Subject: Observation aircraft for the regional forest and fire service

Dear design office,

We buy on behalf of eleven regional services that watch forests, fires and floods. We need an unmanned, battery-powered observation aircraft with wings that takes off and lands vertically. Our crews work from tracks and clearings, with no runway, catapult or net. The framework contract calls for 120 aircraft a year.

It should stay up for at least an hour on one charge with its camera. It must also take up to 3 kg of further sensors, hung where the camera hangs. Take-off mass, all included, must stay under 25 kg, where a heavier licence class begins. The wings may spread no more than 3.5 m.

The camera must see from the horizon to straight down, ahead and to both sides. We land in grass up to 120 mm high, and the glass must stay above it. A touchdown at 1 m/s must do no harm.

It travels in a van, so no piece may need more than 1.8 by 1.2 m of floor. Two people should have it ready in 15 minutes with ordinary hand tools. As the contract is tendered with spares, a wing or tail from one aircraft must fit any other.

Expect light rain, strong sun and air from -10 to 40 °C. The crew must be able to stop all motors by a radio link that does not depend on the flight computer.

We want a middle-priced aircraft: neither a toy nor a military one. We assume the usual shop of a light-aircraft maker, with machining, welding, sheet metal, composite lay-up, woodwork, plastics forming, moulding and printing, and electronics assembly. We also assume suppliers of castings, extrusions, rubber, motors and batteries.

Kind regards,
Purchasing, Joint Forest and Fire Service

# The design

**What the hour and the 3 kg ask for**

I first allow 16 kg for the aircraft. The pieces as sized add up to about 18.4 kg, or 19.3 kg with harness and paint, so I load everything at 19.3 + 3 = 22.3 kg, or 219 N.

- Hover: four 534 mm discs have 0.90 m². Ideal power is 219^1.5 / √(2 × 1.225 × 0.90) = 2.2 kW, or about 3.7 kW at 60% efficiency. Without the extra 3 kg it is 2.9 kW.
- Cruise: 0.74 m² of wing at 24 m/s needs a lift coefficient of 0.73 at 19.3 kg. With an assumed glide ratio of 12, drag is 16 N.
- Gust: I take 3 g.

**How it rises and how it travels**

| Choice | Alternative | Why it loses |
|---|---|---|
| Four fixed lift rotors, a wing and a pusher | Rotors only | 1.17 kWh / 2.9 kW = 24 min |
| | Tilting front rotors | Saves the 0.48 kg pusher drive, but each tilt joint holds 58 N and must work twice in every flight |
| Two booms that carry rotors and tail | One tail boom from the pod | It would run through the pusher's disc |
| Wing in three panels | One panel | 3.06 m does not go on 1.8 m of floor |
| Camera on a 60 mm lift | Fixed low | Camera ball 94 mm above ground, in the grass |
| | Fixed high | Tilt axis 34 mm above the belly's underside, so the horizon is hidden |
| Formed plastic shells | Laminated shells | Lighter, but 19 shells × 120 = 2,280 hand lay-ups a year do not suit a middle price |

The booms lie 437 mm either side of the centre. The rotors stand 386 mm ahead of the wing's root leading edge and 606 mm behind it, so their discs clear the wing.

**Carbon tubes carry, shells give the shape**

At 3 g each half wing lifts 329 N, centred 645 mm outboard of the pod's bolts: 212 N m. There the 30/26 mm centre tube works alone (1,155 mm³), at 184 MPa, or 206 at the full 25 kg. That is moderate for carbon tube; a load test must confirm it. Taken the same way, the 14/12 mm tip tube (124 mm³) would see 39 N m, or about 315 MPa (353 at 25 kg), where it leaves the joiner 856 mm out. It relies on the foam-backed skins to share that, so the load test must cover it too.

A lift rotor at peak gives about 96 N. On 426 mm of 20/16 mm boom tube (464 mm³) that makes 88 MPa. A hard landing on one rear foot, taken as 250 N, bends the tube far more: over 678 mm it makes 365 MPa, so a drop test must prove it. Neither sum counts the 3 mm pin holes through the tube's top and bottom; the stress at them has to be worked out first.

The skins grow in the sun and the tubes do not. A 960 mm panel gains about 2 mm over 30 K, so each wing tube is bonded near one place and the other ribs slide on it. Poured foam between the ribs keeps the 1.04 mm skins from wrinkling.

**Pieces and how they are made**

| Family | Material | Process and what it asks |
|---|---|---|
| Pod, wing, boom and tailplane shells | PC-ABS | Vacuum-formed in hollow tools, routed; split at the widest line |
| Frames, tray, most ribs | Birch plywood, 3 to 6 mm | Laser-cut; flat, with tabs |
| Fins, elbows, control surfaces, saddles, firewall, camera lift | PA12 | Sintered; hollows need powder holes |
| Motor pads, tail sockets, spigots, collars, bolt sleeves | 6061-T6 | Turned |
| Heat sinks; wing rails | 6061-T6 | Milled; sawn from bar |
| Hinge wires | Stainless 304 | Cut and pointed |
| Feet | Rubber on aluminium plates | Moulded |

At 120 aircraft a year, injection tools for the many sculpted nylon pieces would hardly be used.

**What each axis needs and has**

- Lift rotors: with 3 kg added, the front pair bears 53%, or 58 N each. At an estimated 0.028 N m per newton that is 1.62 N m. A sensor mount and side legs will add weight, so I size the motors for the full 25 kg: 1.62 × 25 / 22.3 = 1.8 N m rated and 1.5 × 1.8 = 2.7 N m at peak. A stator 15 mm long is rated only 1.65, so theirs has 17 mm and 1.65 × 17 / 15 = 1.87 N m. The peak takes 48 A at 170 KV, and the controllers carry 60. They drive directly, on two 8 × 16 × 5 ball bearings each.
- Pusher: 16 N × 24 m/s at 70% propeller efficiency is 550 W. At about 7,400 rpm that takes 0.7 N m. With 3 kg more it takes about 0.8, and at 25 kg 0.8 × 25 / 22.3 = 0.9. A motor rated 0.7 would fall short, so I specify 1.1, which leaves some for the side legs' drag. Worked as hard as the lift motors, its 44 × 28 mm stator would give 1.87 × (44² × 28) / (66² × 17) = 1.37 N m.
- Control surfaces: an aileron of 0.03 m² and 50 mm chord needs about 0.2 N m at 24 m/s, taking a hinge coefficient of 0.4. The servo is rated 0.5. Elevators and rudders are smaller and use the same servo.
- Camera lift: about 4 kg hangs 56 mm from the guide rods. That is 39 N of weight and some 24 N of friction in bushes 46 mm apart, so 63 N against 80 rated. The Tr6 × 1 screw holds it without power.
- Pan and tilt come with the bought gimbal.

**Balance and supply**

Two 2.6 kg packs in series give 43 V. They ride on a slide that is screwed down in steps of 25 mm over 125 mm, to offset nose payload. Hover with 3 kg draws about 85 A and the pusher briefly adds 35 A; the packs give 200 A in a burst. All four lift motors at peak draw up to 4 × 48 = 192 A, so the autopilot, which measures the packs' current, then stops the pusher.

A normally open 200 A contactor feeds all five motor controllers. Its own receiver, with its own fuse, opens it whatever the autopilot does. An arming plug between the packs cuts every rail.

Leads run in conduits through the wing and inside the booms. Plugs at the wing roots, tail joints and fin tops mate as the pieces slide together. Servo and controller leads have slack, so those units can be plugged in while they hang outside.

**Standing in grass**

The two lower fins and a belly fin end in rubber feet. The belly foot bears 85 to 89%. Its load goes through a carbon tube and a shoe into the tray and the 6 mm front frame, and from there to the wing rails. A touchdown at 1 m/s brings 11 J; the 40 mm foot is estimated to take 20 J in 16 mm. It then pushes with 3 kN, about 14 times the weight, so what such a jolt does to the wing and boom tubes must be calculated before release.

**Building and rigging**

The shop bonds the frames into the belly with the radio, airspeed sensor, contactor and stop receiver already on them, closes the pod, and fits the other units. It wires and closes the wing before pouring the foam, then bolts the wing to the pod and the booms to the wing.

The crew plugs in two tails and tightens their collars, latches the tailplane, and slides each outer wing 200 mm home. One M4 screw locks each wing. Packs go in through the hatch, and servos come out with their covers.

**Check against the brief**

The model that follows lacks the sensor mount, the side legs and the pusher's greater ground clearance called for below. All three are needed before its release.

- Vertical take-off: to be tested. At 25 kg the front rotors need an estimated 1.8 of their 1.87 N m. Their 96 N peak is about 1.5 times the 65 N of hover at that weight, the least that multirotors usually have to stay level in gusts. Whether nearly empty packs still hold the voltage for it is to be worked out.
- One hour: to be tested. 80% of the charge, less two minutes of hover, gives about 75 min at 19.3 kg. If the sensor mount and side legs take all the 2.7 kg left to them, hover and cruise draw more and about 64 min remain, before the side legs' drag. That drag and the packs' smaller yield at -10 °C must be reckoned in before release.
- 3 kg of sensors: missed, for want of a mount. Hover and cruise with them are within the motors' ratings, by estimate. But the gimbal has only 5 mm all round in the belly's opening, so a place for them that stays clear of the grass and out of the camera's view has to be worked out, from the sizes of the sensors that the services use. Motor heat is to be measured in flight.
- Under 25 kg: to be weighed with the sensor mount and side legs, which must add less than 2.7 kg to the estimated 22.3 kg. The 16 kg that I first allowed does not hold, so the aircraft is stated at 19.3 kg.
- Span 3.5 m: met, 3.06 m.
- Van floor: met. The largest piece is 1.55 × 1.0 m with blades turned fore and aft.
- Camera view: met with the camera lowered, from level to straight down. Its axis then lies 60 − 34 = 26 mm under the belly, more than the window's 17 mm radius. The belly fin hides a strip dead astern.
- Grass of 120 mm: met, 154 mm under the raised camera on firm ground, and 154 − 21 = 133 mm with the belly foot squeezed by 16 mm.
- Touchdown at 1 m/s, 15 minutes' rigging, exchange of wings and tails: to be tested.
- Rain, sun and temperature: to be tested. Hatch and wing joint are sealed, but the pod is open at the camera and the cowl.
- Independent stop: met in the circuit; its radio range is to be tested.
- Middle price: not costed.

Two more weak spots remain, and both are open. An upright pusher blade clears the ground by only 7 mm, so it runs only in flight and is parked level before landing. If the parking fails, the belly foot's give can lower the blade by some 8 mm, into the ground, so the pusher's axis must be raised or its blades shortened. The three feet also support the centre of gravity only some 50 to 64 mm to each side, so it needs fairly level ground. In a clearing it could tip over with its rotors turning, so the need to land there is missed. Each boom needs a slim side leg below the wing, springy enough that a one-sided landing does not overload the centre tube, at some cost in weight, drag and view astern. The leg's travel and stiffness have to be worked out, and a seat under the boom that takes its load.

design.py (build123d, millimetres) builds the pieces and their assembly, and ends with product, the parts list, where each made piece names the folder of its shop programs. Its other words: bodies: what moves as one, the first standing still; joins: how the copies of a body hold; joints: a tree, each at 0 in the pose drawn; flexible: thin and springy; stops: copies that meet at the end of a range; loops: pins that close a linkage; couples: gears, screws, belts and cables; cables: drawn only; order: each copy with the way it comes from, and how far; show: about six seconds of the product at work; yearly: how many are made in a year; spec: the ratings, loads, sizes and flows of such a product; drives: what moves each axis; tools: tool points with their payload; balances: it walks, flies, swims or balances; unit: two parts of one bought reducer or screw. Part 1 of 6:

FILE: design.py
"""Twin-boom VTOL observation drone: four lift rotors, a pusher, a high wing and a bridging tailplane.
x runs aft from the wing's root leading edge, y to the right wing, z up from the feet."""

import math
from bisect import bisect
from functools import cache
from itertools import accumulate

from build123d import *


SIDES = (-1, 1)  # left, right
BOND = 0.16  # glue line against a formed skin
FIT = 0.1  # glue line elsewhere
BUTT = 0.2  # gap at a formed skin's trimmed end
PLY, FRAME_PLY, THICK_PLY = 3, 4, 6
WEB = 2  # the rear spars are of the skins' plastic, and grow with them in the sun
CUT, KEEP = Mode.SUBTRACT, Mode.INTERSECT
CLEAR = {3: 3.4, 4: 4.5, 5: 5.5}  # clearance holes for metric screws
PILOT = 1.7  # hole for a 2.2 tapping screw
TAPE_T, TAPE_W, RESIN, NOSE_TAPE = 0.5, 20, 0.2, 12  # the glass tape behind each seam, its bed of resin, and its reach behind a leading edge

# ---- Pod. Rows: x, half width, bottom, top, fullness below and above the chine, flare
POD_ROWS = [(-518, 3, 233, 239, 2, 2, 0), (-516, 13, 221, 249, 2, 2, 0), (-509, 28, 205, 263, 2.2, 2, 0), (-489, 50, 187, 289, 2.6, 2.1, 0),
            (-450, 72, 174, 319, 3, 2.2, 0), (-400, 85, 167, 343, 3.3, 2.3, 0), (-320, 94, 163, 360, 3.6, 2.4, 0), (-220, 97, 162, 358, 3.8, 2.5, 0),
            (-100, 97, 162, 338, 3.8, 3, 0), (0, 95, 162, 327, 3.8, 3.8, 0), (150, 92, 162, 322, 3.8, 4.4, 0), (250, 87, 162, 317, 3.7, 4.8, 0),
            (305, 80, 163, 314, 3.4, 4.6, 0), (332, 72, 171, 310, 3, 3.7, 0), (368, 54, 190, 293, 2.4, 2.6, 0), (398, 31, 205, 267, 2, 2, 0)]
CHINE = 236  # the pod's widest line, its parting and the pusher's axis
POD_WALL, DRAFT = 1.35, 2
COWL_X, POD_END, COWL_WALL = 322, 398, 1.2
SILL_Z, HATCH_Z, HATCH_END, SILL_RADIUS = 276, 278, -70, 6
SILL_OPENING = [(-440, 32), (-385, 58), (-340, 69), (-260, 75), (-104, 75)]  # x, half width
HOOK_X, HOOK_SLOT = -459, (-464, 0, 17, 22, 3)  # the hatch's front hook
HOOK_Z = SILL_Z - POD_WALL - BOND - PLY  # the underside of the plate that it grips
HATCH_BACK, GASKET = -73, (5, 3)  # the hatch's bulkhead; the gasket's width and free height: the shut hatch squeezes it by a third
SADDLE_GAP, WING_SEAL = 0.6, (5, 0.9)  # between the wing and what lies under it; the width and free height of the seal there
# Openings: x, y, length, width, corner radius
RANGER_BAY, KEEL_SLOT = (-414, 0, 42, 36, 5), (-12, 0, 66, 14, 4)
CAMERA_X, CAMERA_HOLE, BEZEL_WALL = -308, 104, 2
BELLY_SINK_X, STROBE_BAY = 229, (294, 0, 22, 46, 6)
WING_BAY = (148, 0, 228, 124, 12)
SOCKET_BODY, SOCKET_DEPTH = (12, 30, 4), 12  # of the anti-spark sockets
BATTERY_SOCKETS = [(-94, s * 57, *SOCKET_BODY) for s in SIDES]
ARMING_X, BUTTON_X, BUTTON_D, BUTTON_HOLE = -46, -20, 10, 10.5  # the arming plug and the safety button, on the pod's back ahead of the wing
PROBE_Y, PROBE_Z, PROBE_TIP, PROBE_SEAT, PROBE_D = -62, 228, -669, -482, 7
HOSE_HOLE, HOSE_WAY = (-468, PROBE_Y, PROBE_Z), (0.5, 0.866, 0)
LATCH_X, LATCH_Y, LATCH_TILT = -139, 99, 9
# Pod frames: front face, top, window (half width, bottom, top)
NOSE_FRAME, BAY_FRAME = (-385, 274.5, (50, 186, 240)), (-250, 274.5, (50, 177, 240))
FRONT_FRAME, STOP_FRAME, REAR_FRAME = (24, 307, (67.2, 177, 262)), (115, 302, (67.2, 177, 262)), (276, 305, (29, 186, 284))
TUNNEL_RADIUS, TUNNEL_NOTCH, PILOT_WAY = 12, (48, 271), (56, 11, 291)  # the packs' windows: lower corners, and width and top of the notch; the slot over it
TAB_W, DECK_TAB_Y, TRAY_TAB_Y = 14, 35, 42
TRAY_Z, NOSE_DECK_Z, DECK_Z, NOSE_DECK_HALF, DECK_HALF, TRAY_HALF = 177, 250, 272, 70, 42, 72
SIDE_WAY, MAIN_WAY, NOSE_WAY, AIR_WAY = (79, 240, 12), (62, 271, 9), (80, 257, 13), (58, 188, 14)  # holes in the frames: y, z, diameter
PACK, PACK_X, PACK_PLAY = (133, 133, 76), (-85.5, 48), 2  # two packs of 6 x 6 cells 21700 in their wrap; the room ahead of them
HANDLE = (12, 44, 10)  # each pack's webbing loop: width, span, height
STRAP_X, STRAP_W, STRAP_T = -127, 20, 1.2  # under the hatch, round the front pack and its slide
PACK_PAD, PACK_PAD_X, PACK_PAD_Y = (56, 12, 17.5), (45, 135), 34  # the foam over the packs: length, width, free height
SLIDE_HALF, SLIDE_T, SLIDE_EAR, CLEAT, SLIDE_LUG = 50, 3, 44, (6, 4), (40, 12)  # the packs' slide; its cleats' width and height; the place and length of its stop lugs
# The packs slide aft, a step for each 0.3 kg more at the camera; with 3 kg more and the last step the centre of gravity is at x 90, and the front rotors bear 53%
TRIM, TRIM_STEP, TRIM_HOLES, TRIM_X = 125, 25, 3, -183
TRIM_NUTS = (TRIM_X, TRIM_X + TRIM_HOLES * TRIM_STEP)
PACK_Z = TRAY_Z + PLY + SLIDE_T
BOARD_Z, BOARD, BOARD_POSTS, POST_H = 243, (116, 82, 1.6), (106, 72), 10  # the power board stands on the rear frame
CONTACTOR_AT, STOP_RECEIVER_AT, CONTACTOR_SCREWS = (-58, 236), (58, 250), 70  # y and z, at either side of it
PILOT_X, PILOT_FEET, DAMPER_H = 73, (68, 48), 8  # the autopilot
CAMERA_Z, CAMERA_R, CAMERA_FEET, CAMERA_PCD, CAMERA_PLATE = 196, 42, (96, 104), 54, 2
# The camera's lift, from the ball's centre
LIFT_STROKE, LIFT_X, LIFT_ROD_Y, LIFT_ROD, LIFT_BUSH = 60, -56, 21, 6, (8, 10)
SLIDER, SLIDER_DROP, CARRIAGE_T, LIFT_BAR, LIFT_BACK = (14, 56, 56), 16, 4, 8, 3  # the slider reaches SLIDER_DROP under the carriage's disc
LIFT_CHEEK, LIFT_EAR_T, LIFT_FEET = (33.5, 2.4, 34), 6, (96, 84)  # the cheeks' inner face, thickness and height; their four screws, one beside each damper
LEAD_SCREW, LEAD, LIFT_NUT, GEARMOTOR, GEARMOTOR_SCREWS = 6, 1, (10, 12), (20, 35), 27
KEEL_TUBE, KEEL_TUBE_Z, SHOE, SHOE_WALL = (10, 8), 44, (-50, 55), 3  # the belly fin's spar and its foot; the shoe's front and half width
HANGER, HANGER_T = (21, 15, 9.5), 2  # width, and reach below and above the rail's middle
RADIO_X, RADIO_FEET, NODE_X = -409, (26, 84), -446
PUSHER_X, PUSHER_PLATE, PUSHER_POSTS, PUSHER_PCD = 348, 3, 54, 30  # motor base
FIREWALL_RIB = (2, 20, 62)  # thickness, reach ahead of the cowl's seam, and how far out their aft flanks run
COWL_SCREWS = (96, 72)  # across, high
PUSHER_D, PUSHER_H, PUSHER_SEAT, PUSHER_HUB, PUSHER_RADIUS, PUSHER_ANGLE = 52, 48, 60, 12, 229, -5
DRIVE_PIN, DRIVE_PIN_PCD = (3, 6), 16  # two pins in the propeller's seat clock the blades to the index magnet

# ---- Wing, in its own frame: the chord plane is z = 0
WING_Z, INCIDENCE = 325.5, 3
WING = Pos(0, 0, WING_Z) * Rot(0, INCIDENCE, 0)
ROOT_Y, BREAK_Y, SKIN_END = 100, 500, 1460
ROOT_SECTION, END_SECTION = (6, 296, 43), (85, 192, 26)  # leading edge, chord, thickness
CAMBER = 0.022
EDGE = 0.5  # half the trailing edge's thickness
SKIN, PASTE = 1.04, 0.18  # the ribs locate on their shoulders, and leave more room for the adhesive elsewhere
TIP_ROWS = [(1500, 87, 189, 25, 0), (1511, 89, 181, 21, 5), (1522, 97, 152, 14, 13), (1532, 113, 98, 6, 22)]  # y, leading edge, chord, thickness, rise
TIP_LIGHT, TIP_LIGHT_TILT = (168, 1513, 0), 50
AILERON_Y, AILERON_SPLIT, AILERON_X, AILERON_Z = 860, 1160, 232, 3.5
SHROUD_X = 226  # where the skins end ahead of the aileron
SPAR_X, SPAR_Z, REAR_SPAR_X, CABLE_X = 108, 4.5, 218, 162
CENTRE_TUBE, JOINER, TIP_TUBE = (30, 26), (25.9, 23), (14, 12)  # carbon tubes, outside and bore
JOINER_Y, TIP_TUBE_Y, REDUCER_L = (300, 856), (776, 1316), 80
# The skins grow in the sun and the carbon tubes don't: each tube is bonded at one place only, and is waxed where the other ribs slide on it
TUBE_END = 2  # how far a tube stops short of its panel's end
BOLT_X, BOLT_FOOT, BOLT_SEAT, SLEEVE_D = (60, 205), -22, 3, 10  # the twelve M5 wing bolts
RAIL_Y, RAIL, RAIL_X, BOOM_BOLT_Y, BOLT_RIB = 50, 10, (21, 287), 16, 4
DOWEL_X, WING_DOWEL, DOWEL_HOLE = 134, (4, 36), 4.4  # one in each rail: they find the wing 7 mm before its connector meets
SOCKET_RIB_Y, CENTRE_RIB_Y = 14, 240  # inboard faces of the ribs
PIN_D, PIN_IN, PIN_OUT, PIN_FLAT, LOCK_Y, LOCK_SEAT = 8, 34, 8, 2.8, 482, 11  # incidence pin, its flat from the axis, and its lock screw
CAP_HOLE = 10  # over each wing bolt
TIP_SCREW_X, TIP_SCREW_Y, PUCK_AT = (114, 196), 1454, (148, 1472, -4)  # the tips' screws, and the satellite receiver's seat
SERVO_Y, SERVO_X, SERVO_Z = 1125, 164, -4
OUTER_RIB_Y = (680, 850, 1096.9, 1150.1, 1307)
ANTENNA_X, ANTENNA_Y, ANTENNA_L = 141, 835, 170
ANTENNA_PLATE, ANTENNA_PLATE_AFT = (52, 32, 1), 12  # a thin oval plate stiffens the skin round each whip
HYBRID, HYBRID_FACE, HYBRID_FOOT, BOOM_EXIT = (44, 27.8), -14.4, -24, -19.5  # the blind-mate connectors under the wing
HYBRID_GAP, HYBRID_COLLAR = 1, 3  # between their faces; a socket's collars locate it in the ribs' cable slots
# The harness lies in conduits that are sealed into the ribs and stay in the foam; all slack, the servos and the antennas lie in bays that stay empty
CONDUIT, LEAD_CONDUIT, DAM_Y = (23, 11, 0.7), (10, 9), (797, 1385)  # the oval one in the centre wing, the round ones outboard; two ribs that only dam the foam
CONDUIT_WAY = (CONDUIT[0] + 2 * FIT, CONDUIT[1] + 2 * FIT)
POUR_X, POUR_D, SPAR_POUR_D = 80, 10, 6  # the holes for the foam's lance in the ribs, and in the rear spar where the aileron lays it open
FLOAT, FLOAT_Y, FLOAT_EAR, FLOAT_SCREW = 1, 17.5, (10, 3.8), (4, 4, 8)  # a plug's play each way, its ears, and their stepped screws: shoulder, length, head
WIRE_D, WIRE_BORE, WIRE_POINT, WIRE_PLAY = 2, 2.3, (1, 1), 0.8  # hinge wires; their points' diameter and length; the room at each end, for the cold
HINGE_BUSH, HINGE_BUSH_L = (3, 2.04), 3  # bonded in line on a waxed wire: with the linkage they leave a surface 0.6 degrees of play
BUSH_SEAT = HINGE_BUSH[0] + FIT
END_GAP, LUG_GAP, FUNNEL_L = 2, (0.5, 1.5), 6  # at a surface's ends; at the lug that locates it, and at another
TIP_PLUG, TIP_PLUG_AT = (11, 8, 5.5), (182, 1450, -1)  # the tip's socket, and the middle of its mouth's lower edge
FLAP_WALL, HORN_RIB = 0.9, 6

# ---- Booms, about their own middle plane. Rows as for the pod
BOOM_Y, BOOM_Z = 437, 279
ROTOR_X = (-380, 612)
BOOM_ROWS = [(-481, 3, 276, 282, 2, 2, 0), (-478, 11, 268, 289, 2, 2, 0), (-468, 19, 258, 297, 2.3, 2.3, 0), (-448, 26, 252, 302, 2.8, 2.8, 0),
             (-400, 34, 249, 304, 3.2, 3.2, 0), (-360, 34, 249, 304, 3.2, 3.2, 0), (-295, 25, 252, 304, 3.2, 3.2, 0), (-30, 25, 252, 304, 3.2, 3.2, 0),
             (-8, 25, 252, 309, 3.2, 3.2, 0.5), (12, 25, 252, 318, 3.2, 3.2, 1.5), (32, 25, 252, 324, 3.2, 3.2, 2.4), (62, 25, 252, 315, 3.2, 3.2, 2.6),
             (110, 25, 252, 309, 3.2, 3.2, 2.6), (220, 25, 252, 310, 3.2, 3.2, 2.4), (282, 25, 252, 313, 3.2, 3.2, 1.8), (302, 25, 252, 309, 3.2, 3.2, 0.7),
             (320, 25, 252, 304, 3.2, 3.2, 0), (527, 25, 252, 304, 3.2, 3.2, 0), (592, 34, 249, 304, 3.2, 3.2, 0), (632, 34, 249, 304, 3.2, 3.2, 0),
             (685, 26, 253, 303, 2.6, 2.6, 0), (735, 21, 258, 300, 2, 2, 0), (770, 21, 258, 300, 2, 2, 0)]
BOOM_WALL, SADDLE_X, BOOM_END, LAP = 1.3, (-32, 322), 759, 12
# The saddle's flare ends in a land 1 or more high, where it would run out to a feather edge under the wing: x, inboard and outboard half width
SADDLE_RIM = [(22, 39, 42), (28, 35, 38), (35, 31.5, 33), (44, 31, 32), (75, 34.5, 35.5), (110, 37.5, 38), (165, 38.5, 38.5), (220, 38, 38), (255, 35.5, 35.5), (298, 30, 30)]
SADDLE_MOUTH, MOUTH_Z = [(100, 30), (240, 30), (297.5, 22.5)], 304  # its top is cut open under the wing: x and half width, and the floor of that cut
BOOM_TUBE, BOOM_TUBE_X = (20, 16), (-416, 678)
BOOM_SLEEVE, BOOM_PIN, SADDLE_PIN_X, SOCKET_PIN_X = 24, 3, 52, 650  # what is bonded on the tube has a sleeve, and a cross pin that clocks it
PAD_D, PAD_Z, PAD_FOOT, PAD_TOP, PAD_WALL = 60, 316, 266, 4, 1.5
BOOM_WAY = (16, 291.5, 301.5)  # the leads' way through the saddle's webs, over the tube: width, bottom, top
PHASE_Y, TAIL_WAY_Z, GUIDE, GUIDE_L = 17, 295, (6, 4), 66  # where the phase leads pass the pad, and the tail's cable in its guide tube
BUSH, BUSH_L, PUSHER_WAY = (12, 10), 8, 19  # nylon bushes keep the phase leads off the metal, and pass the last bullet plug beside two leads
MOTOR_D, MOTOR_H, MOTOR_PCD, PROP_PCD, PROP_HUB, PROP_RADIUS = 74, 33, 40, 20, 9, 267
PROP_ANGLES = (-45, -45, 25, -10)  # front left, front right, rear left, rear right
SINK, SINK_SCREWS, SINK_Z, SINK_FRAME, SINK_EAR = (86, 44, 4), 76, 251, 6, 2
SINK_GROOVES, GROOVE = (-15, -10, -5, 0, 5, 10, 15), (3, 2)  # width, depth
CONTROLLER, PHASE_SOCKETS, SUPPLY_SOCKET_Y, SOCKETS_Z = (62, 32, 13), (-3.5, -7.9, -12.3), 8, 8.5  # y of the bullet sockets in its end

# ---- Tail joint, along the boom's axis
JOINT_X, SPIGOT_D, SPIGOT_L, SPIGOT_BORE, NECK_L, FLANGE = 771, 32, 70, 29, 48, (37.5, 3)
SOCKET_D, SOCKET_LAND, SOCKET_FLOOR = 35, (38.2, 22), 5.5
SOCKET_X, SOCKET_WAIST, SOCKET_THROAT, SOCKET_SLOT = 643, 28, 17, (-99, -80, 5)  # its sleeve's mouth on the boom's tube; the cable's slot
COLLAR_D, COLLAR_L, COLLAR_THREAD, COLLAR_PITCH, THREAD_L = 46, 16, 40, 1.5, 9
KEY_D, KEY_L, KEY_AT, NECK_PIN, NECK_PIN_AT = 5, 36, 5, (4, 35), 40  # two cross pins key the spigot to the socket and to the fin
RING_CORD, RING_GROOVE, RING_AT = 1.5, (34.4, 2), 5  # an O-ring in the collar, squeezed by a fifth, keeps it from shaking loose
ROUND_D, ROUND_KEY, ROUND_FLANGE = 10, (1.9, 6), (14, 6, 1.5)  # the round connectors: the key's width and reach; the flange, its place and thickness

# ---- Tail
CONE_ROWS = [(779, 19, 260, 298, 2, 2, 0), (880, 19, 260, 298, 2, 2, 0), (950, 16, 263, 295, 2, 2, 0), (1010, 10, 268, 288, 2, 2, 0), (1056, 4, 273, 282, 2, 2, 0)]
LEG_Z, FOOT_H, KEEL_FOOT_H = 246, 22, 40
FOOT_PLATE, FOOT_SCREW_X, FOOT_PEG_X, KEEL_SCREW_X = 2, 15, 27, (14, 41)  # each foot is moulded onto a plate that takes its screws
LEG_ROWS = [(FOOT_H, 872, 50, 12), (LEG_Z, 870, 170, 17)]  # z, leading edge, chord, thickness
HIP_ROWS = [(LEG_Z + FIT, 870, 170, 17), (254, 867, 177, 17), (260, 860, 187, 17), (266, 846, 203, 17), (278, 846, 207, 15)]
KEEL_ROWS = [(KEEL_FOOT_H, -39, 71, 22), (120, -51, 164, 24), (146, -56, 192, 27), (166, -68, 222, 32)]  # the belly fin
FOOT_ROWS = [(0, 5, 33, 10), (3, 1, 39, 11), (FOOT_H, 0, *LEG_ROWS[0][2:])]  # from the fin's leading edge
KEEL_FOOT_ROWS = [(0, 7, 38, 18), (4, 3, 45, 20), (KEEL_FOOT_H, 0, *KEEL_ROWS[0][2:])]
FIN_Z, FIN_TOP = 280, 472
FIN_X, FIN_CHORD, TAIL_THICK = 882, 175, 18
FIN_SWEEP, FIN_LEAN = 29, 9
FIN_FILLET = [(292, 26), (300, 12), (308, 4), (320, 0)]  # z, how far the root fillet runs ahead of the leading edge
RUDDER_AT, FIN_FIXED, FIN_CAP, RUDDER_Z = 130, 123.5, 136, (290, 464)  # behind the fin's leading edge; bottom and top
FIN_ROD, LEG_ROD_X, LEG_ROD_Z, FIN_ROD_AT, FIN_ROD_Z = (8, 6), 890, (38, 295), 26, (276, 458)
FIN_PINS, FIN_PLUG_AT = (36, 100), 62  # behind the leading edge
RUDDER_SERVO_Z, TAIL_LINK, TAIL_SERVO_Z = 392, 48, -2.7  # the servos lie TAIL_LINK ahead of their hinges
TAIL_X, TAIL_Z, TAIL_HALF, TAIL_CHORD = 995, 497, 378, 160
TAIL = Pos(TAIL_X, 0, TAIL_Z)
ELEVATOR_AT, TAIL_FIXED, TAIL_REAR_SPAR, ELEVATOR_CLIP, TAIL_SERVO_Y = 119, 115, 109, 325, 200  # behind the tailplane's leading edge
TAIL_TUBE, TAIL_TUBE_X, TAIL_CABLE_X = (10, 8), 25, 64
TAIL_FLAP_R, GRUB = 4.9, (3, 6)  # a grub screw shuts the elevator's wire in at each end
HORN_PLATE, HORN_PLATE_X = (20, 8, 1), 20  # the horn's backing plate stands proud of the rudder's outer face
SHELL = 0.9  # wall of the sintered fins and tips

# ---- Servo bay: the output's axis is y, the cover lies below it
COVER, COVER_X, COVER_T, COVER_SCREWS, BAY_DEPTH = (54, 50, 5), -7, 1.5, (46, 42), 6
SERVO, SERVO_LUGS, SERVO_LUG_Y = (30, 28, 10), (-26, 12), -5
ARM, ARM_Y, ARM_T, CLEVIS_L, CLEVIS_W = 17, 12.5, 2, 14, 5.6
CLEVIS_GAP, SHOULDER, SHOULDER_THREAD = ARM_T + 0.2, (2, 4), 1.6  # the pivot's shoulder seats on the clevis's far cheek
LIGHT_BOARD, LIGHT_DEPTH, LIGHT_LEAD_X, LENS = (36, 12, 1.6), 4, -13, (42, 18, 6)
LATCH_HOLES, CATCH_HOLES, LATCH_T = [(-15, -8), (-15, 8)], [(9.5, -4.5), (9.5, 4.5)], 0.9  # from the seam

# ---- Bought units
MOTOR_FOOT, MOTOR_CAN, PUSHER_CAN, BEARING = 5, 24, 40, (8, 16, 5)  # base, height of the bearings' tubes, 688 bearing
MOTOR_STACK, PUSHER_STACK, MOTOR_RIM, END_TURNS = (31, 7.5, 17), (20, 9, 28), 27, 2  # the stators' bore, foot and height; the top of a lift motor's can
HUB_D, CLAMP_T, NUT_L, PROP_PITCH, PUSHER_PITCH = 28, 2, 22, 178, 254
BLADE_ROWS = [(0.04, 0.08, 0.3, 0.05), (0.13, 0.11, 0.16, 0.5), (0.3, 0.165, 0.11, 1), (0.5, 0.155, 0.09, 1), (0.75, 0.115, 0.08, 1), (0.93, 0.075, 0.08, 1),
              (1, 0.035, 0.1, 1)]  # radius and chord in tip radii, thickness in chords, share of the pitch
GIMBAL_D, GIMBAL_FLAT, GIMBAL_SPLIT, GIMBAL_TOP = 64, 35, 51, NOSE_DECK_Z + PLY + DAMPER_H - CAMERA_Z  # from the ball's centre
RADIO, NODE, AUTOPILOT, PUCK, RANGER = (34, 70, 18), (24, 34, 9), (56, 44, 20), (44, 11), (38, 32, 16)
FAN, FAN_HOLES, INDEX, INDEX_AT = (30, 30, 7), [(-12, -12), (12, 12)], (5, 6, 4.5), 24.5  # the radio's fan; the pusher's index sensor
LUG_T, PACK_BOSS, PACK_BOSS_AT, DAMPER_STUD, BARBS = 2, (18, 20, 10), (-21, -10), 8, (-7, -1)  # barbs: y of the static and the total pressure's
CONTACTOR, CONTACTOR_STUDS, STOP_RECEIVER = (62, 28, 16), (38, 10, 30), (30, 22, 8)  # the studs' spacing, and diameter and height with their nuts
RANGER_Z, BELLY_SINK_Z, STROBE_Z = 175, 161, 161.5
ROUND_SOCKET_L, ROUND_PLUG_L, BATTERY_PLUG_H = 10, 7.5, 16
ANTENNA_SEAT, SMA_D, SMA_L = -3, 6.35, 16
AILERON_ROD, TAIL_ROD = 55, 35
LATCH_PIVOT, BAIL_PIVOT, BAIL_D, HOOK_FACE = (-6, 4.4), (-10, 3.2), 1.5, 4  # x, z: shut, the bail's pivot lies past dead centre
CAP_HEADS = {3: (5.5, 3, 2.5), 4: (7, 4, 3), 5: (8.5, 5, 4)}  # ISO 4762: across, high, key
BUTTON_HEADS = {3: (5.7, 1.65, 2), 5: (9.5, 2.75, 3)}  # ISO 7380
TERMINALS = {"battery +": (-47, -22), "battery -": (-47, 22), "wing +": (-26, -22), "wing -": (-26, 22), "stop": (-21, 3),
             "servos": (52, -17), "payload": (52, 1), "autopilot": (52, 18), "strobe": (-34, 36)}  # on the power board
TERMINAL_PINS = (5, 2.54, 1.475)  # rows, pitch and hole of an M6 press-fit power terminal


# ---------------------------------------------------------------- sculpted bodies
def row_at(rows, x):
    """The row at x, on curves that pass through the given rows and never overshoot them."""
    k = min(max(bisect([r[0] for r in rows], x) - 1, 0), len(rows) - 2)
    rate = lambda i, c: (rows[i + 1][c] - rows[i][c]) / (rows[i + 1][0] - rows[i][0])

    def slope(i, c):
        p, q = rate(max(i - 1, 0), c), rate(min(i, len(rows) - 2), c)
        return 2 * p * q / (p + q) if p * q > 0 else 0

    h = rows[k + 1][0] - rows[k][0]
    t = (x - rows[k][0]) / h
    return [(1 + 2 * t) * (1 - t) ** 2 * rows[k][c] + t * (1 - t) ** 2 * h * slope(k, c) + t * t * (3 - 2 * t) * rows[k + 1][c] + t * t * (t - 1) * h * slope(k + 1, c)
            for c in range(1, len(rows[0]))]


def hull_point(rows, mid, draft, x, turn):
    """A point of a hull's right side; turn runs from -90 at the keel to 90 degrees at the crown."""
    half, low, high, below, above, flare = row_at(rows, x)
    full, depth = (above, high - mid) if turn > 0 else (below, mid - low)
    c, s = math.cos(math.radians(turn)), math.sin(math.radians(turn))
    reach = (abs(c) ** full + abs(s) ** full) ** (-1 / full)
    across, up = c * reach, s * reach
    width = half - math.tan(math.radians(draft)) * depth * abs(up) + half * flare * max(up, 0) ** 5
    return Vector(x, width * across, mid + depth * up)


def hull_ring(rows, mid, draft, x, wall, side):
    """The section at x of the surface that lies wall inside the hull. side: 1 or -1 for the half above or below mid, carried on past it."""
    spot = lambda dx, turn: hull_point(rows, mid, draft, x + dx, turn)
    halves = []
    for up in (side,) if side else (1, -1):
        points, runs = [], []
        for turn in (up * a for a in (0.02, 10, 20, 29, 37, 45, 53, 61, 70, 80, 90)):
            along, around = spot(0.01, turn) - spot(-0.01, turn), spot(0, turn + 0.01) - spot(0, turn - 0.01)
            points.append(spot(0, turn) + along.cross(around).normalized() * wall)
            runs.append(along / along.X)
        halves.append((points, runs))
    plane = x if x > rows[0][0] + 30 else sum(p.X for points, _ in halves for p in points) / (11 * len(halves))
    halves = [[p + run * (plane - p.X) for p, run in zip(*half)] for half in halves]
    edges = []
    for half in halves:
        half[0] = Vector(plane, halves[0][0].Y, mid)
        edges.append(Edge.make_spline(half + [Vector(p.X, -p.Y, p.Z) for p in half[-2::-1]], parameters=list(range(21))))
    if side:
        rim = halves[0][0]
        past = Vector(plane, rim.Y + 0.4, mid - side * (4 + wall))
        corners = [Vector(plane, -rim.Y, mid), Vector(plane, -past.Y, past.Z), past, rim]
        edges += [Edge.make_line(a, b) for a, b in zip(corners, corners[1:])]
    return Wire(edges)


def hull(rows, mid, start, end, wall=0, side=0, draft=0, step=24):
    """A smooth solid along x through the rows, from start to end, with its sections closer together where it turns quickly."""
    xs = [start + (end - start) * (k / 400) ** 2 for k in range(401)]
    sizes = [row_at(rows, x) for x in xs]
    run = [0, *accumulate(math.hypot(x1 - x0, 2.5 * max(abs(q - p) for p, q in zip(a[:3], b[:3]))) for x0, x1, a, b in zip(xs, xs[1:], sizes, sizes[1:]))]
    count = max(round(run[-1] / step), 3)
    stations = [xs[min(bisect(run, run[-1] * k / count), 400)] if k else start for k in range(count + 1)]
    return Solid.make_loft([hull_ring(rows, mid, draft, x, wall, side) for x in stations])


@cache
def pod(wall=0, side=0, start=POD_ROWS[0][0], end=COWL_X + 8):
    return hull(POD_ROWS, CHINE, start, end, wall, side, DRAFT, 30)


@cache
def boom(start, end, wall=0, side=0, flare=1):
    return hull([(*r[:6], r[6] * flare) for r in BOOM_ROWS], BOOM_Z, start, end, wall, side, DRAFT, 6.5 if flare else 14)


def foil(chord, thick, camber, side, wall=0, end=1, paste=0):
    """Points along one side of a NACA four-digit section, from the nose to end: wall inside it, and paste further, except on its shoulder."""
    def spot(s):
        u = s * s
        half = 5 * thick * (0.2969 * s - 0.126 * u - 0.3516 * u ** 2 + 0.2843 * u ** 3 - 0.1036 * u ** 4) + EDGE * u
        return u * chord, 4 * camber * u * (1 - u) + side * half
    points = []
    for k in range(17):
        s = math.sqrt(end) * (k / 16) ** 1.2
        (x, z), (x0, z0), (x1, z1) = spot(s), spot(s - 1e-5), spot(s + 1e-5)
        step = side * (wall + paste * max(min(10 * s * s - 0.7, 1), 1.3 - 12 * s, 0)) / math.hypot(x1 - x0, z1 - z0)
        points.append((x + (z1 - z0) * step, z - (x1 - x0) * step))
    return points


def foil_wire(plane, nose, chord, thick, camber=0, wall=0, until=None, side=0, paste=0):
    """A section on a plane, with its nose at x = nose, cut off square at x = until. side: 1 or -1 for one half, carried on past the chord."""
    end = 1 if until is None else (until - nose) / chord
    curves = [[Vector(nose + x, z) for x, z in foil(chord, thick, camber, s, wall, end, paste)] for s in ((side,) if side else (1, -1))]
    for curve in curves:
        curve[-1] = Vector(nose + chord * end, curve[-1].Y)
    corners = [curves[0][-1], curves[-1][-1]]
    if side:
        corners[1:] = [Vector(corners[0].X + 1, -side * (4 + wall)), Vector(curves[0][0].X - 0.4, -side * (4 + wall)), curves[0][0]]
    edges = [Edge.make_spline(curve, parameters=list(range(17))) for curve in curves] + [Edge.make_line(a, b) for a, b in zip(corners, corners[1:])]
    return plane.location * Wire(edges)


def across(y):
    """The plane at that y, with x aft and its own y up."""
    return Plane.XZ.offset(-y)


def wing_section(y):
    """Leading edge, chord, thickness and camber at y."""
    t = (max(abs(y), ROOT_Y) - ROOT_Y) / (SKIN_END - ROOT_Y)
    nose, chord, thick = (a + (b - a) * t for a, b in zip(ROOT_SECTION, END_SECTION))
    return nose, chord, thick, CAMBER * chord


@cache
def wing_half(side, stations, wall=0):
    return Solid.make_loft([foil_wire(across(y), *wing_section(y), wall, side=side) for y in stations], True)


@cache
def tail_half(side, wall=0):
    return Solid.make_loft([foil_wire(across(y), 0, TAIL_CHORD, TAIL_THICK, 0, wall, side=side) for y in (-TAIL_HALF - 20, TAIL_HALF + 20)], True)


def wing_height(y, x, side, wall=0):
    """The height of the wing's upper (1) or lower (-1) face at x and y, wall inside it."""
    nose, chord, thick, camber = wing_section(y)
    return foil(chord, thick, camber, side, wall, (x - nose) / chord)[-1][1]


def wing_seat(stations, wall):
    """The room that the wing needs to be lowered into place, grown by wall."""
    wires = []
    for y in stations:
        nose, *shape = wing_section(y)
        curve = [Vector(nose + x, y, z) for x, z in foil(*shape, -1, -SADDLE_GAP - wall)]
        tail = curve[-1] + Vector(1 + wall, 0, 0)
        corners = [curve[-1], tail, tail + Vector(8, 0, 50), curve[0] + Vector(-8, 0, 50), curve[0]]
        wires.append(Wire([Edge.make_spline(curve, parameters=list(range(17))), *(Edge.make_line(a, b) for a, b in zip(corners, corners[1:]))]))
    return WING * Solid.make_loft(wires, True)


def blade(rows, wall=0):
    """An upright fin through rows (z, leading edge, chord, thickness); with wall, the room in it."""
    return Solid.make_loft([foil_wire(Plane.XY.offset(z), nose, chord, thick, 0, wall, nose + chord * (1 - 2.6 * wall / thick)) for z, nose, chord, thick in rows], True)


def fin_nose(z):
    """The right fin's leading edge at that height, from the boom's middle plane."""
    return Vector(FIN_X + (z - FIN_Z) * math.tan(math.radians(FIN_SWEEP)), -(z - FIN_Z) * math.tan(math.radians(FIN_LEAN)), z)


def fin(low, high, wall=0, until=FIN_FIXED):
    """The right fin's fixed part between two heights, with its root fillet; with wall, the room in it."""
    rows = [(z, ahead * (1 - wall / 8)) for z, ahead in ((low, FIN_FILLET[0][1]), *FIN_FILLET, (high, 0))]
    return Solid.make_loft([foil_wire(Plane(fin_nose(z)), -ahead, FIN_CHORD + ahead, TAIL_THICK, 0, wall, until) for z, ahead in rows], True)


def flap_wire(y, radius, length, drop=0, wall=0):
    """The section of a control surface about its hinge: a round nose and two flats that meet at the trailing edge."""
    tail = length if not wall else length * (radius - wall - 0.4) / (radius - EDGE)
    half, r, lean = 0.4 if wall else EDGE, radius - wall, math.asin((radius - EDGE) / length)
    turn = lambda x, z: Vector(x, y, z - drop * x / length)
    top, bottom = (turn(r * math.sin(lean), s * r * math.cos(lean)) for s in (1, -1))
    corners = [bottom, turn(tail, -half), turn(tail, half), top]
    return Wire([Edge.make_three_point_arc(top, Vector(-r, y, 0), bottom), *(Edge.make_line(a, b) for a, b in zip(corners, corners[1:]))])


@cache
def hatch_recess(wall):
    """What the sill and the bulkhead behind it take from the pod's back."""
    with BuildPart() as recess:
        with BuildSketch(Plane.XZ) as side_view:
            Polygon((-600, SILL_Z - wall), (HATCH_END + 2 + wall, SILL_Z - wall), (HATCH_END + 6 + wall, SILL_Z + 114), (-600, SILL_Z + 114), align=None)
            fillet(side_view.vertices().group_by(Axis.Y)[0].sort_by(Axis.X)[-1], SILL_RADIUS + wall)
        extrude(amount=120, both=True)
    return recess.part


@cache
def pod_back(wall=0):
    return pod(wall, 1).cut(hatch_recess(wall)).cut(wing_seat((-ROOT_Y, ROOT_Y), wall))


def block(x0, x1, y0, y1, z0, z1, mode=Mode.ADD):
    """A block between its faces."""
    add(Solid.make_box(x1 - x0, y1 - y0, z1 - z0, Plane((x0, y0, z0))), mode=mode)


def rod(d, start, end, mode=Mode.ADD):
    """A round bar, or a bore, from one point to another."""
    way = Vector(end) - Vector(start)
    add(Solid.make_cylinder(d / 2, way.length, Plane(Vector(start), z_dir=way)), mode=mode)


def upright(d, low, high, mode=Mode.ADD, at=(0, 0)):
    """A round bar, or a bore, along z."""
    rod(d, (*at, low), (*at, high), mode)


def opening(x, y, length, width, radius, low, high, mode=CUT, gap=0):
    """An upright prism with round corners, gap larger all round."""
    with BuildSketch(Plane((x, y, low))) as outline:
        RectangleRounded(length + 2 * gap, width + 2 * gap, radius + gap)
    extrude(outline.sketch, amount=high - low, mode=mode)


def slab(wire, way, mode=Mode.ADD):
    """A flat outline, extruded along a vector."""
    add(Solid.extrude(Face(wire), Vector(way)), mode=mode)


def keyed_seat(place, depth):
    """The seat of a round connector, from its face to that depth along z: a bore with a keyway toward x."""
    with BuildPart() as seat:
        rod(ROUND_D + 2 * FIT, (0, 0, 0), (0, 0, depth))
        block(0, ROUND_KEY[1] + FIT, -ROUND_KEY[0] / 2 - FIT / 2, ROUND_KEY[0] / 2 + FIT / 2, *sorted((0, depth)))
    add(place * seat.part, mode=CUT)


def seam_tape(rows, mid, start, end, wall):
    """The tape behind the seam on a hull's right side, whose skin is wall thick; it locates the upper half on the lower."""
    def section(x):
        ring = lambda inset: Face(hull_ring(rows, mid, DRAFT, x, wall + RESIN + inset, 0))
        flank = lambda face, dz: face.intersect(Edge.make_line((x, 0, mid + dz), (x, 150, mid + dz))).vertices().sort_by(Axis.Y)[-1]
        outer, inner = ([Vector(flank(face, k * TAPE_W / 4)) for k in (-2, -1, 0, 1, 2)] for face in (ring(0), ring(TAPE_T)))
        return Wire([Edge.make_spline(outer), Edge.make_line(outer[-1], inner[-1]), Edge.make_spline(inner[::-1]), Edge.make_line(inner[0], outer[0])])
    count = round((end - start) / 15)
    return Solid.make_loft([section(start + (end - start) * k / count) for k in range(count + 1)])


def nose_loft(sections, wall, reach):
    """The nose of a flying surface through (y, leading edge, chord, thickness, camber), wall inside it."""
    return Solid.make_loft([foil_wire(across(y), nose, *shape, wall, nose + reach) for y, nose, *shape in sections], True)


def nose_tape(sections):
    """The tape behind a leading edge's seam."""
    (first, *root), *middle, (last, *tip) = sections
    with BuildPart() as tape:
        add(nose_loft(sections, SKIN + RESIN, NOSE_TAPE))
        add(nose_loft([(first - 1, *root), *middle, (last + 1, *tip)], SKIN + RESIN + TAPE_T, NOSE_TAPE + 1), mode=CUT)
    return tape.part


# ---------------------------------------------------------------- places
def toward(point, way, x_dir=None):
    """A place whose z points that way."""
    return Plane(Vector(point), x_dir=x_dir, z_dir=way).location


def sided(plane, side):
    """The place of a right-hand plane, or of its image on the left."""
    flip = lambda v: Vector(v.X, side * v.Y, v.Z)
    return toward(flip(plane.origin), flip(plane.z_dir), flip(plane.x_dir))


def corners(length, width):
    return [(a * length / 2, b * width / 2) for a in SIDES for b in SIDES]


def circle(diameter):
    """Four places on a bolt circle, on the diagonals."""
    return corners(diameter / math.sqrt(2), diameter / math.sqrt(2))


def point(place, x=0, y=0, z=0):
    return (place * Pos(x, y, z)).position


def heading(place, x=0, y=0, z=1):
    return (point(place, x, y, z) - point(place)).normalized()


def on_wing(x, y, side):
    """A place on the wing's upper (1) or lower (-1) face, whose z points out of it."""
    spot = lambda dx, dy: Vector(x + dx, y + dy, wing_height(y + dy, x + dx, side))
    along = spot(1, 0) - spot(-1, 0)
    return toward(spot(0, 0), along.cross(spot(0, 1) - spot(0, -1)) * side, along)


def on_crown(x, half):
    """The place of a flange on the pod's back that reaches half to each side of x."""
    front, rear = (hull_point(POD_ROWS, CHINE, DRAFT, x + dx, 90) for dx in (-half, half))
    return toward((front + rear) / 2 + (0, 0, 0.06), (rear - front).cross(Vector(0, 1, 0)), rear - front)


LEAN, TILT = math.radians(FIN_LEAN), math.radians(LATCH_TILT)
FIN_UP, FIN_OUT = (fin_nose(FIN_TOP) - fin_nose(FIN_Z)).normalized(), Vector(0, math.cos(LEAN), math.sin(LEAN))
RUDDER_PLANE = Plane(fin_nose(RUDDER_SERVO_Z) + (RUDDER_AT, 0, 0), x_dir=FIN_OUT.cross(FIN_UP), z_dir=FIN_OUT)  # y runs down the hinge
RUDDER_BAY = RUDDER_PLANE.location * Pos(-TAIL_LINK, 0, TAIL_SERVO_Z)
FIN_LATCH = Plane(fin_nose(FIN_TOP) + (FIN_PLUG_AT, 0, 0) + FIN_OUT * 10.5, x_dir=(0, -math.sin(LEAN), math.cos(LEAN)), z_dir=FIN_OUT)
HATCH_LATCH = Plane((LATCH_X, LATCH_Y, (SILL_Z + HATCH_Z) / 2), x_dir=(0, -math.sin(TILT), math.cos(TILT)), z_dir=(0, math.cos(TILT), math.sin(TILT)))
TIP_LAMP = Plane(TIP_LIGHT, x_dir=(1, 0, 0), z_dir=(0, math.sin(math.radians(TIP_LIGHT_TILT)), -math.cos(math.radians(TIP_LIGHT_TILT))))
BOLT_RIB_Y = (RAIL_Y, BOOM_Y - BOOM_BOLT_Y, BOOM_Y + BOOM_BOLT_Y)
TAIL_RIB_Y = [TAIL_SERVO_Y - COVER[1] / 2 - FIT - PLY, TAIL_SERVO_Y + COVER[1] / 2 + FIT]
COVER_Z = -SERVO[2] / 2 - COVER_T
TIP_SCREWS = [on_wing(x, TIP_SCREW_Y, -1) for x in TIP_SCREW_X]
BUTTON, ARMING = on_crown(BUTTON_X, 7), on_crown(ARMING_X, 8)
SLIDER_FOOT = GIMBAL_TOP - SLIDER_DROP
LIFT_LOW, LIFT_HIGH = SLIDER_FOOT - LIFT_STROKE, SLIDER_FOOT + SLIDER[2]  # the faces that stop the carriage


# ---------------------------------------------------------------- pod
def sill_outline(end=None):
    """The opening in the sill; with end, carried on aft to that x."""
    rows = SILL_OPENING if end is None else [*SILL_OPENING[:-1], (end, SILL_OPENING[-1][1])]
    with BuildSketch() as outline:
        Polygon(*[(x, -y) for x, y in rows], *rows[::-1], align=None)
        fillet(outline.vertices(), 10)
    return outline.sketch


BELLY_OPENINGS = [RANGER_BAY, KEEL_SLOT, STROBE_BAY, (BELLY_SINK_X, 0, *SINK[:2], 6)]
BACK_OPENINGS = [WING_BAY, HOOK_SLOT, *BATTERY_SOCKETS, (ARMING_X, 0, SOCKET_BODY[0] + 0.5, *SOCKET_BODY[1:])]
HOSE_HOLE_D = 8


def make_pod_belly():
    with BuildPart() as belly:
        add(pod(0, -1))
        add(pod(POD_WALL, -1, end=COWL_X + 10), mode=CUT)
        block(-600, COWL_X - BUTT, -150, 150, 0, CHINE - BOND / 2, KEEP)
        for hole in BELLY_OPENINGS:
            opening(*hole, 150, 190, gap=FIT)
        rod(CAMERA_HOLE + 2 * FIT, (CAMERA_X, 0, 150), (CAMERA_X, 0, 190), CUT)
        rod(HOSE_HOLE_D, Vector(HOSE_HOLE) - Vector(HOSE_WAY) * 8, Vector(HOSE_HOLE) + Vector(HOSE_WAY) * 8, CUT)
    return belly.part


def make_pod_back():
    with BuildPart() as back:
        add(pod_back())
        add(pod_back(POD_WALL), mode=CUT)
        block(-600, COWL_X - BUTT, -150, 150, CHINE + BOND / 2, 400, KEEP)
        extrude(Pos(0, 0, SILL_Z - 5) * sill_outline(), amount=10, mode=CUT)
        for hole in BACK_OPENINGS:
            opening(*hole, SILL_Z - 5, 340, gap=FIT)
        rod(BUTTON_HOLE, (BUTTON_X, 0, SILL_Z), (BUTTON_X, 0, 400), CUT)
    return back.part


@cache
def make_right_pod_tape():
    return seam_tape(POD_ROWS, CHINE, HOSE_HOLE[0] + 10, COWL_X - 12, POD_WALL)


def make_wing_seal():  # round the wing's bay; the bolted wing squeezes it by a third
    with BuildPart() as seal:
        opening(*WING_BAY, 290, 330, Mode.ADD, 0.5 + WING_SEAL[0])
        opening(*WING_BAY, 290, 330, gap=0.5)
        add(wing_seat((-ROOT_Y, ROOT_Y), 0), mode=KEEP)
        add(wing_seat((-ROOT_Y, ROOT_Y), -WING_SEAL[1]), mode=CUT)
    return seal.part


def make_hatch():
    with BuildPart() as hatch:
        add(pod(0, 1))
        add(pod(POD_WALL, 1, end=COWL_X + 10), mode=CUT)
        block(-600, HATCH_END, -150, 150, HATCH_Z, 400, KEEP)
    return hatch.part


def pod_plan(z, end):
    """The outline inside the pod's skin at that height, from the nose to x = end."""
    return (pod(POD_WALL + FIT, 1) & Face.make_rect(500, 300, Plane((end - 250, 0, z)))).faces()[0].outer_wire()


def make_hatch_frame():
    with BuildPart() as frame:
        slab(pod_plan(HATCH_Z + PLY, HATCH_BACK), (0, 0, -PLY))
        extrude(Pos(0, 0, HATCH_Z) * sill_outline(HATCH_BACK - GASKET[0] - 1), amount=PLY, mode=CUT)
        block(HOOK_X - 3.1, HOOK_X + 3.1, -6.1, 6.1, HATCH_Z, HATCH_Z + PLY, CUT)
    return frame.part


def make_hatch_bulkhead():
    with BuildPart() as wall:
        slab(hull_ring(POD_ROWS, CHINE, DRAFT, HATCH_BACK, POD_WALL + BOND, 0), (-PLY, 0, 0))
        block(HATCH_BACK - PLY, HATCH_BACK, -150, 150, HATCH_Z + PLY, 400, KEEP)
    return wall.part

def make_hatch_gasket():  # keeps rain off the packs; the pod is open below, at the camera and the cowl
    edge = pod_plan(HATCH_Z + PLY, HATCH_BACK).moved(Pos(0, 0, SILL_Z - HATCH_Z - PLY))
    with BuildPart() as gasket:
        slab(edge.offset_2d(-1), (0, 0, GASKET[1]))
        slab(edge.offset_2d(-1 - GASKET[0]), (0, 0, GASKET[1]), CUT)
    return gasket.part


def make_hook_plate():  # under the sill: takes the hook's pull to the pod's sides
    with BuildPart() as plate:
        slab(pod_plan(HOOK_Z + PLY, SILL_OPENING[0][0]), (0, 0, -PLY))
        opening(*HOOK_SLOT, HOOK_Z, SILL_Z, gap=FIT)
    return plate.part


def make_hatch_hook():  # drops through the sill and slides aft under its plate
    with BuildPart() as hook:
        with BuildSketch(Plane.XZ):
            Polygon((-3, HATCH_Z), (-3, HOOK_Z - 4), (10, HOOK_Z - 4), (10, HOOK_Z - 1.5), (7, HOOK_Z), (3, HOOK_Z), (3, HATCH_Z), align=None)
        extrude(amount=8, both=True)
        block(-3, 3, -6, 6, HATCH_Z, HATCH_Z + PLY)
    return hook.part


def latch_pad(start, end, half, holes):
    """A flat seat for a latch on the pod's curved side, in the latch's frame."""
    side = hull_ring(POD_ROWS, CHINE, DRAFT, LATCH_X, -BOND, 0).moved(Pos(-20, 0, 0))
    with BuildPart() as pad:
        opening((start + end) / 2, 0, end - start, 2 * half, 3, -10, 0, Mode.ADD)
        add(HATCH_LATCH.location.inverse() * Solid.extrude(Face(side), Vector(40, 0, 0)), mode=CUT)
        with Locations(*holes):
            Hole(PILOT / 2)
    return pad.part


@cache
def make_latch_pad():
    return latch_pad(-28, -1.5, 12, LATCH_HOLES)


@cache
def make_catch_pad():
    return latch_pad(1.5, 14, 9, CATCH_HOLES)


def rail_window(x, thick=FRAME_PLY):
    """Bottom and top of the hole that a wing rail needs in a plate at x."""
    drop = lambda at, z: WING_Z - at * math.tan(math.radians(INCIDENCE)) + z / math.cos(math.radians(INCIDENCE))
    return drop(x + thick, BOLT_FOOT - RAIL) - FIT, drop(x, BOLT_FOOT) + FIT


@cache
def make_rail_hanger():  # an eye round a wing rail, bonded to the frame's face: the pod's weight hangs in metal
    (width, below, above), (foot, head) = HANGER, rail_window(0, HANGER_T)
    with BuildPart() as hanger:
        with BuildSketch(Plane.YZ):
            with Locations((0, (above - below) / 2)):
                RectangleRounded(width, above + below, 3)
            Rectangle(RAIL + 2 * FIT, head - foot, mode=CUT)
        extrude(amount=HANGER_T)
    return hanger.part


def pod_frame(x, top, window, thick=FRAME_PLY, nose=False, tunnel=False, ways=(), holes=(), tabs=None):
    """tunnel: the packs slide through it, and it guides their sides. ways: pairs of holes, and holes: single ones, as y, z and diameter. tabs: y and z of the slots for a deck."""
    half, low, high = window
    with BuildPart() as frame:
        slab(hull_ring(POD_ROWS, CHINE, DRAFT, x if nose else x + thick, POD_WALL + BOND, 0), (thick if nose else -thick, 0, 0))
        with BuildSketch(Plane.YZ.offset(x)) as cuts:
            with Locations((0, (low + high) / 2)):
                Rectangle(2 * half, high - low)
            fillet(cuts.vertices().group_by(Axis.Y)[-1], 3)
            if tunnel:
                fillet(cuts.vertices().group_by(Axis.Y)[0], TUNNEL_RADIUS)
                with Locations((0, high)):
                    RectangleRounded(TUNNEL_NOTCH[0], 2 * (TUNNEL_NOTCH[1] - high), 3)
                with Locations((0, PILOT_WAY[2])):
                    SlotOverall(*PILOT_WAY[:2])
            with Locations((0, top + 50)):
                Rectangle(300, 100)
            if nose:
                with Locations((0, NOSE_DECK_Z + 50)):
                    Rectangle(2 * (NOSE_DECK_HALF + FIT), 100)
            else:
                foot, head = rail_window(x, thick)
                with Locations(*[(s * RAIL_Y, (foot + head) / 2) for s in SIDES]):
                    Rectangle(RAIL + 2 * FIT, head - foot)
            for y, z, d in (*holes, *((s * y, z, d) for y, z, d in ways for s in SIDES)):
                with Locations((y, z)):
                    Circle(d / 2)
            if tabs:  # the deck locates on the slots' upper edges; in thick plywood they are taller, for the laser
                with Locations(*[(s * tabs[0], tabs[1] + PLY + FIT) for s in SIDES]):
                    Rectangle(TAB_W + 2 * FIT, max(PLY + 2 * FIT, 0.75 * thick), align=(Align.CENTER, Align.MAX))
            with Locations(*[(s * row_at(POD_ROWS, x if nose else x + thick)[0], CHINE) for s in SIDES]):  # the seam's tape passes here
                Rectangle(2 * (POD_WALL + TAPE_T + 1), TAPE_W + 1)
        extrude(amount=thick, mode=CUT)
        if nose:  # the formed sill's inside corner is round
            tips = frame.edges().group_by(Axis.Z, tol_digits=3)[-1].sort_by(Axis.Y)
            chamfer([tips[0], tips[-1]], 1.5)
    return frame.part


def make_nose_frame():
    return pod_frame(*NOSE_FRAME, nose=True)


def make_bay_frame():
    return pod_frame(*BAY_FRAME, nose=True, ways=[NOSE_WAY])


def make_front_frame():  # takes the belly fin's landing to the wing rails
    return pod_frame(*FRONT_FRAME, THICK_PLY, tunnel=True, ways=(SIDE_WAY, MAIN_WAY), tabs=(DECK_TAB_Y, DECK_Z))


def make_stop_frame():
    return pod_frame(*STOP_FRAME, tunnel=True, ways=(SIDE_WAY, MAIN_WAY), tabs=(DECK_TAB_Y, DECK_Z))


POST_HOLES = [(y, BOARD_Z + z) for z, y in corners(*BOARD_POSTS)]
CONTACTOR_HOLES = [(CONTACTOR_AT[0], CONTACTOR_AT[1] + s * CONTACTOR_SCREWS / 2) for s in SIDES]


def make_rear_frame():  # carries the power board, the contactor and the stop receiver
    return pod_frame(*REAR_FRAME, ways=[AIR_WAY], holes=[(*at, CLEAR[3]) for at in POST_HOLES + CONTACTOR_HOLES], tabs=(TRAY_TAB_Y, TRAY_Z))


def make_battery_tray():  # the ends of its long window stop the packs' slide
    start, end, narrow, wide = BAY_FRAME[0], REAR_FRAME[0], BAY_FRAME[2][0] - 0.2, FRONT_FRAME[2][0] - TUNNEL_RADIUS - 0.2
    edge = [(start, narrow), (start + FRAME_PLY, narrow), (start + FRAME_PLY, TRAY_HALF), (FRONT_FRAME[0], TRAY_HALF), (FRONT_FRAME[0], wide), (end, wide)]
    lug, length = SLIDE_LUG
    with BuildPart() as tray:
        with BuildSketch(Plane.XY.offset(TRAY_Z)):
            Polygon(*[(x, -y) for x, y in edge], *edge[::-1], align=None)
            with Locations(*[(end, s * TRAY_TAB_Y) for s in SIDES]):
                Rectangle(2 * FRAME_PLY, TAB_W)
            with Locations(*[(x, s * 25) for x in (-199, -105) for s in SIDES]):
                RectangleRounded(80, 26, 8, mode=CUT)
            with Locations((lug + (length + TRIM) / 2, 0)):
                RectangleRounded(length + TRIM, 68, 4, mode=CUT)
            with Locations((BELLY_SINK_X - 21, 0)):
                RectangleRounded(44, 68, 8, mode=CUT)
            with Locations((end, 0)):  # the belly controller's leads
                RectangleRounded(78, 64, 6, mode=CUT)
            with Locations(*[(x, 0) for x in TRIM_NUTS]):
                Circle(CLEAR[5] / 2, mode=CUT)
        extrude(amount=PLY)
    return tray.part


def make_pack_slide():  # the packs go in over its tongue, with the slide right forward, and drop between its cleats
    (width, rise), (lug, length) = CLEAT, SLIDE_LUG
    front, rear, low = PACK_X[0] - PACK[0] / 2 - PACK_PLAY, PACK_X[1] + PACK[0] / 2, TRAY_Z + PLY
    holes = [(TRIM_X - k * TRIM_STEP, 0) for k in range(TRIM_HOLES)]
    with BuildPart() as slide:
        block(front, rear, -SLIDE_HALF, SLIDE_HALF, low, PACK_Z)
        for x0, x1 in ((-12, lug), (lug + length, rear - 8)):
            opening((x0 + x1) / 2, 0, x1 - x0, 2 * SLIDE_HALF - 24, 6, low, PACK_Z)
        opening(STRAP_X, 0, SLIDE_EAR, PACK[1], 6, low, PACK_Z, Mode.ADD)  # two ears take the strap, which passes under it in a groove
        block(STRAP_X - STRAP_W / 2 - 0.5, STRAP_X + STRAP_W / 2 + 0.5, -PACK[1] / 2, PACK[1] / 2, low, low + STRAP_T + 0.2, CUT)
        with BuildSketch(Plane.XY.offset(low)):
            with Locations((front - width / 2, 0)):
                Rectangle(width, 2 * SLIDE_HALF)
            with Locations(((holes[-1][0] + front) / 2, 0)):
                Rectangle(front - holes[-1][0], 7)
            with Locations(*holes):
                Circle(7.5)
        extrude(amount=SLIDE_T + rise)
        for s in SIDES:
            block(rear, rear + 4, *sorted((s * (SLIDE_HALF - 14), s * SLIDE_HALF)), low, PACK_Z + 2 * rise)
            block(lug, lug + length, *sorted((s * 22, s * 28)), TRAY_Z + 0.4, low)
        with Locations(*[(x, y, PACK_Z + rise) for x, y in holes]):
            CounterBoreHole(CLEAR[5] / 2, 5.25, 3)
    return slide.part


def make_trim_bar():  # bonded under the tray: the slide is screwed to either of its inserts
    with BuildPart() as bar:
        with BuildSketch(Plane((sum(TRIM_NUTS) / 2, 0, TRAY_Z))):
            SlotCenterToCenter(TRIM_NUTS[1] - TRIM_NUTS[0], 16)
        extrude(amount=-2)
        for x in TRIM_NUTS:
            upright(12, TRAY_Z - 9, TRAY_Z, at=(x, 0))
            upright(6, TRAY_Z - 9, TRAY_Z, CUT, (x, 0))
    return bar.part


@cache
def make_pack_pad():  # the packs slide under its ramp and squeeze it by a quarter
    length, width, height = PACK_PAD
    with BuildPart() as pad:
        with BuildSketch(Plane.XZ):
            Polygon((0, 0), (0, -10), (18, -height), (length, -height), (length, 0), align=None)
        extrude(amount=width / 2, both=True)
    return pad.part


def make_autopilot_deck():
    start, end = FRONT_FRAME[0] + THICK_PLY, STOP_FRAME[0]
    with BuildPart() as deck:
        with BuildSketch(Plane.XY.offset(DECK_Z)):
            with Locations(((start + end) / 2, 0)):
                Rectangle(end - start, 2 * DECK_HALF)
                with Locations(*[(0, s * DECK_TAB_Y) for s in SIDES]):
                    Rectangle(end - start + 2 * FRAME_PLY, TAB_W)
            with Locations((PILOT_X, 0)):
                RectangleRounded(54, 44, 8, mode=CUT)
                with Locations(*corners(*PILOT_FEET)):
                    Circle(CLEAR[3] / 2, mode=CUT)
        extrude(amount=PLY)
    return deck.part
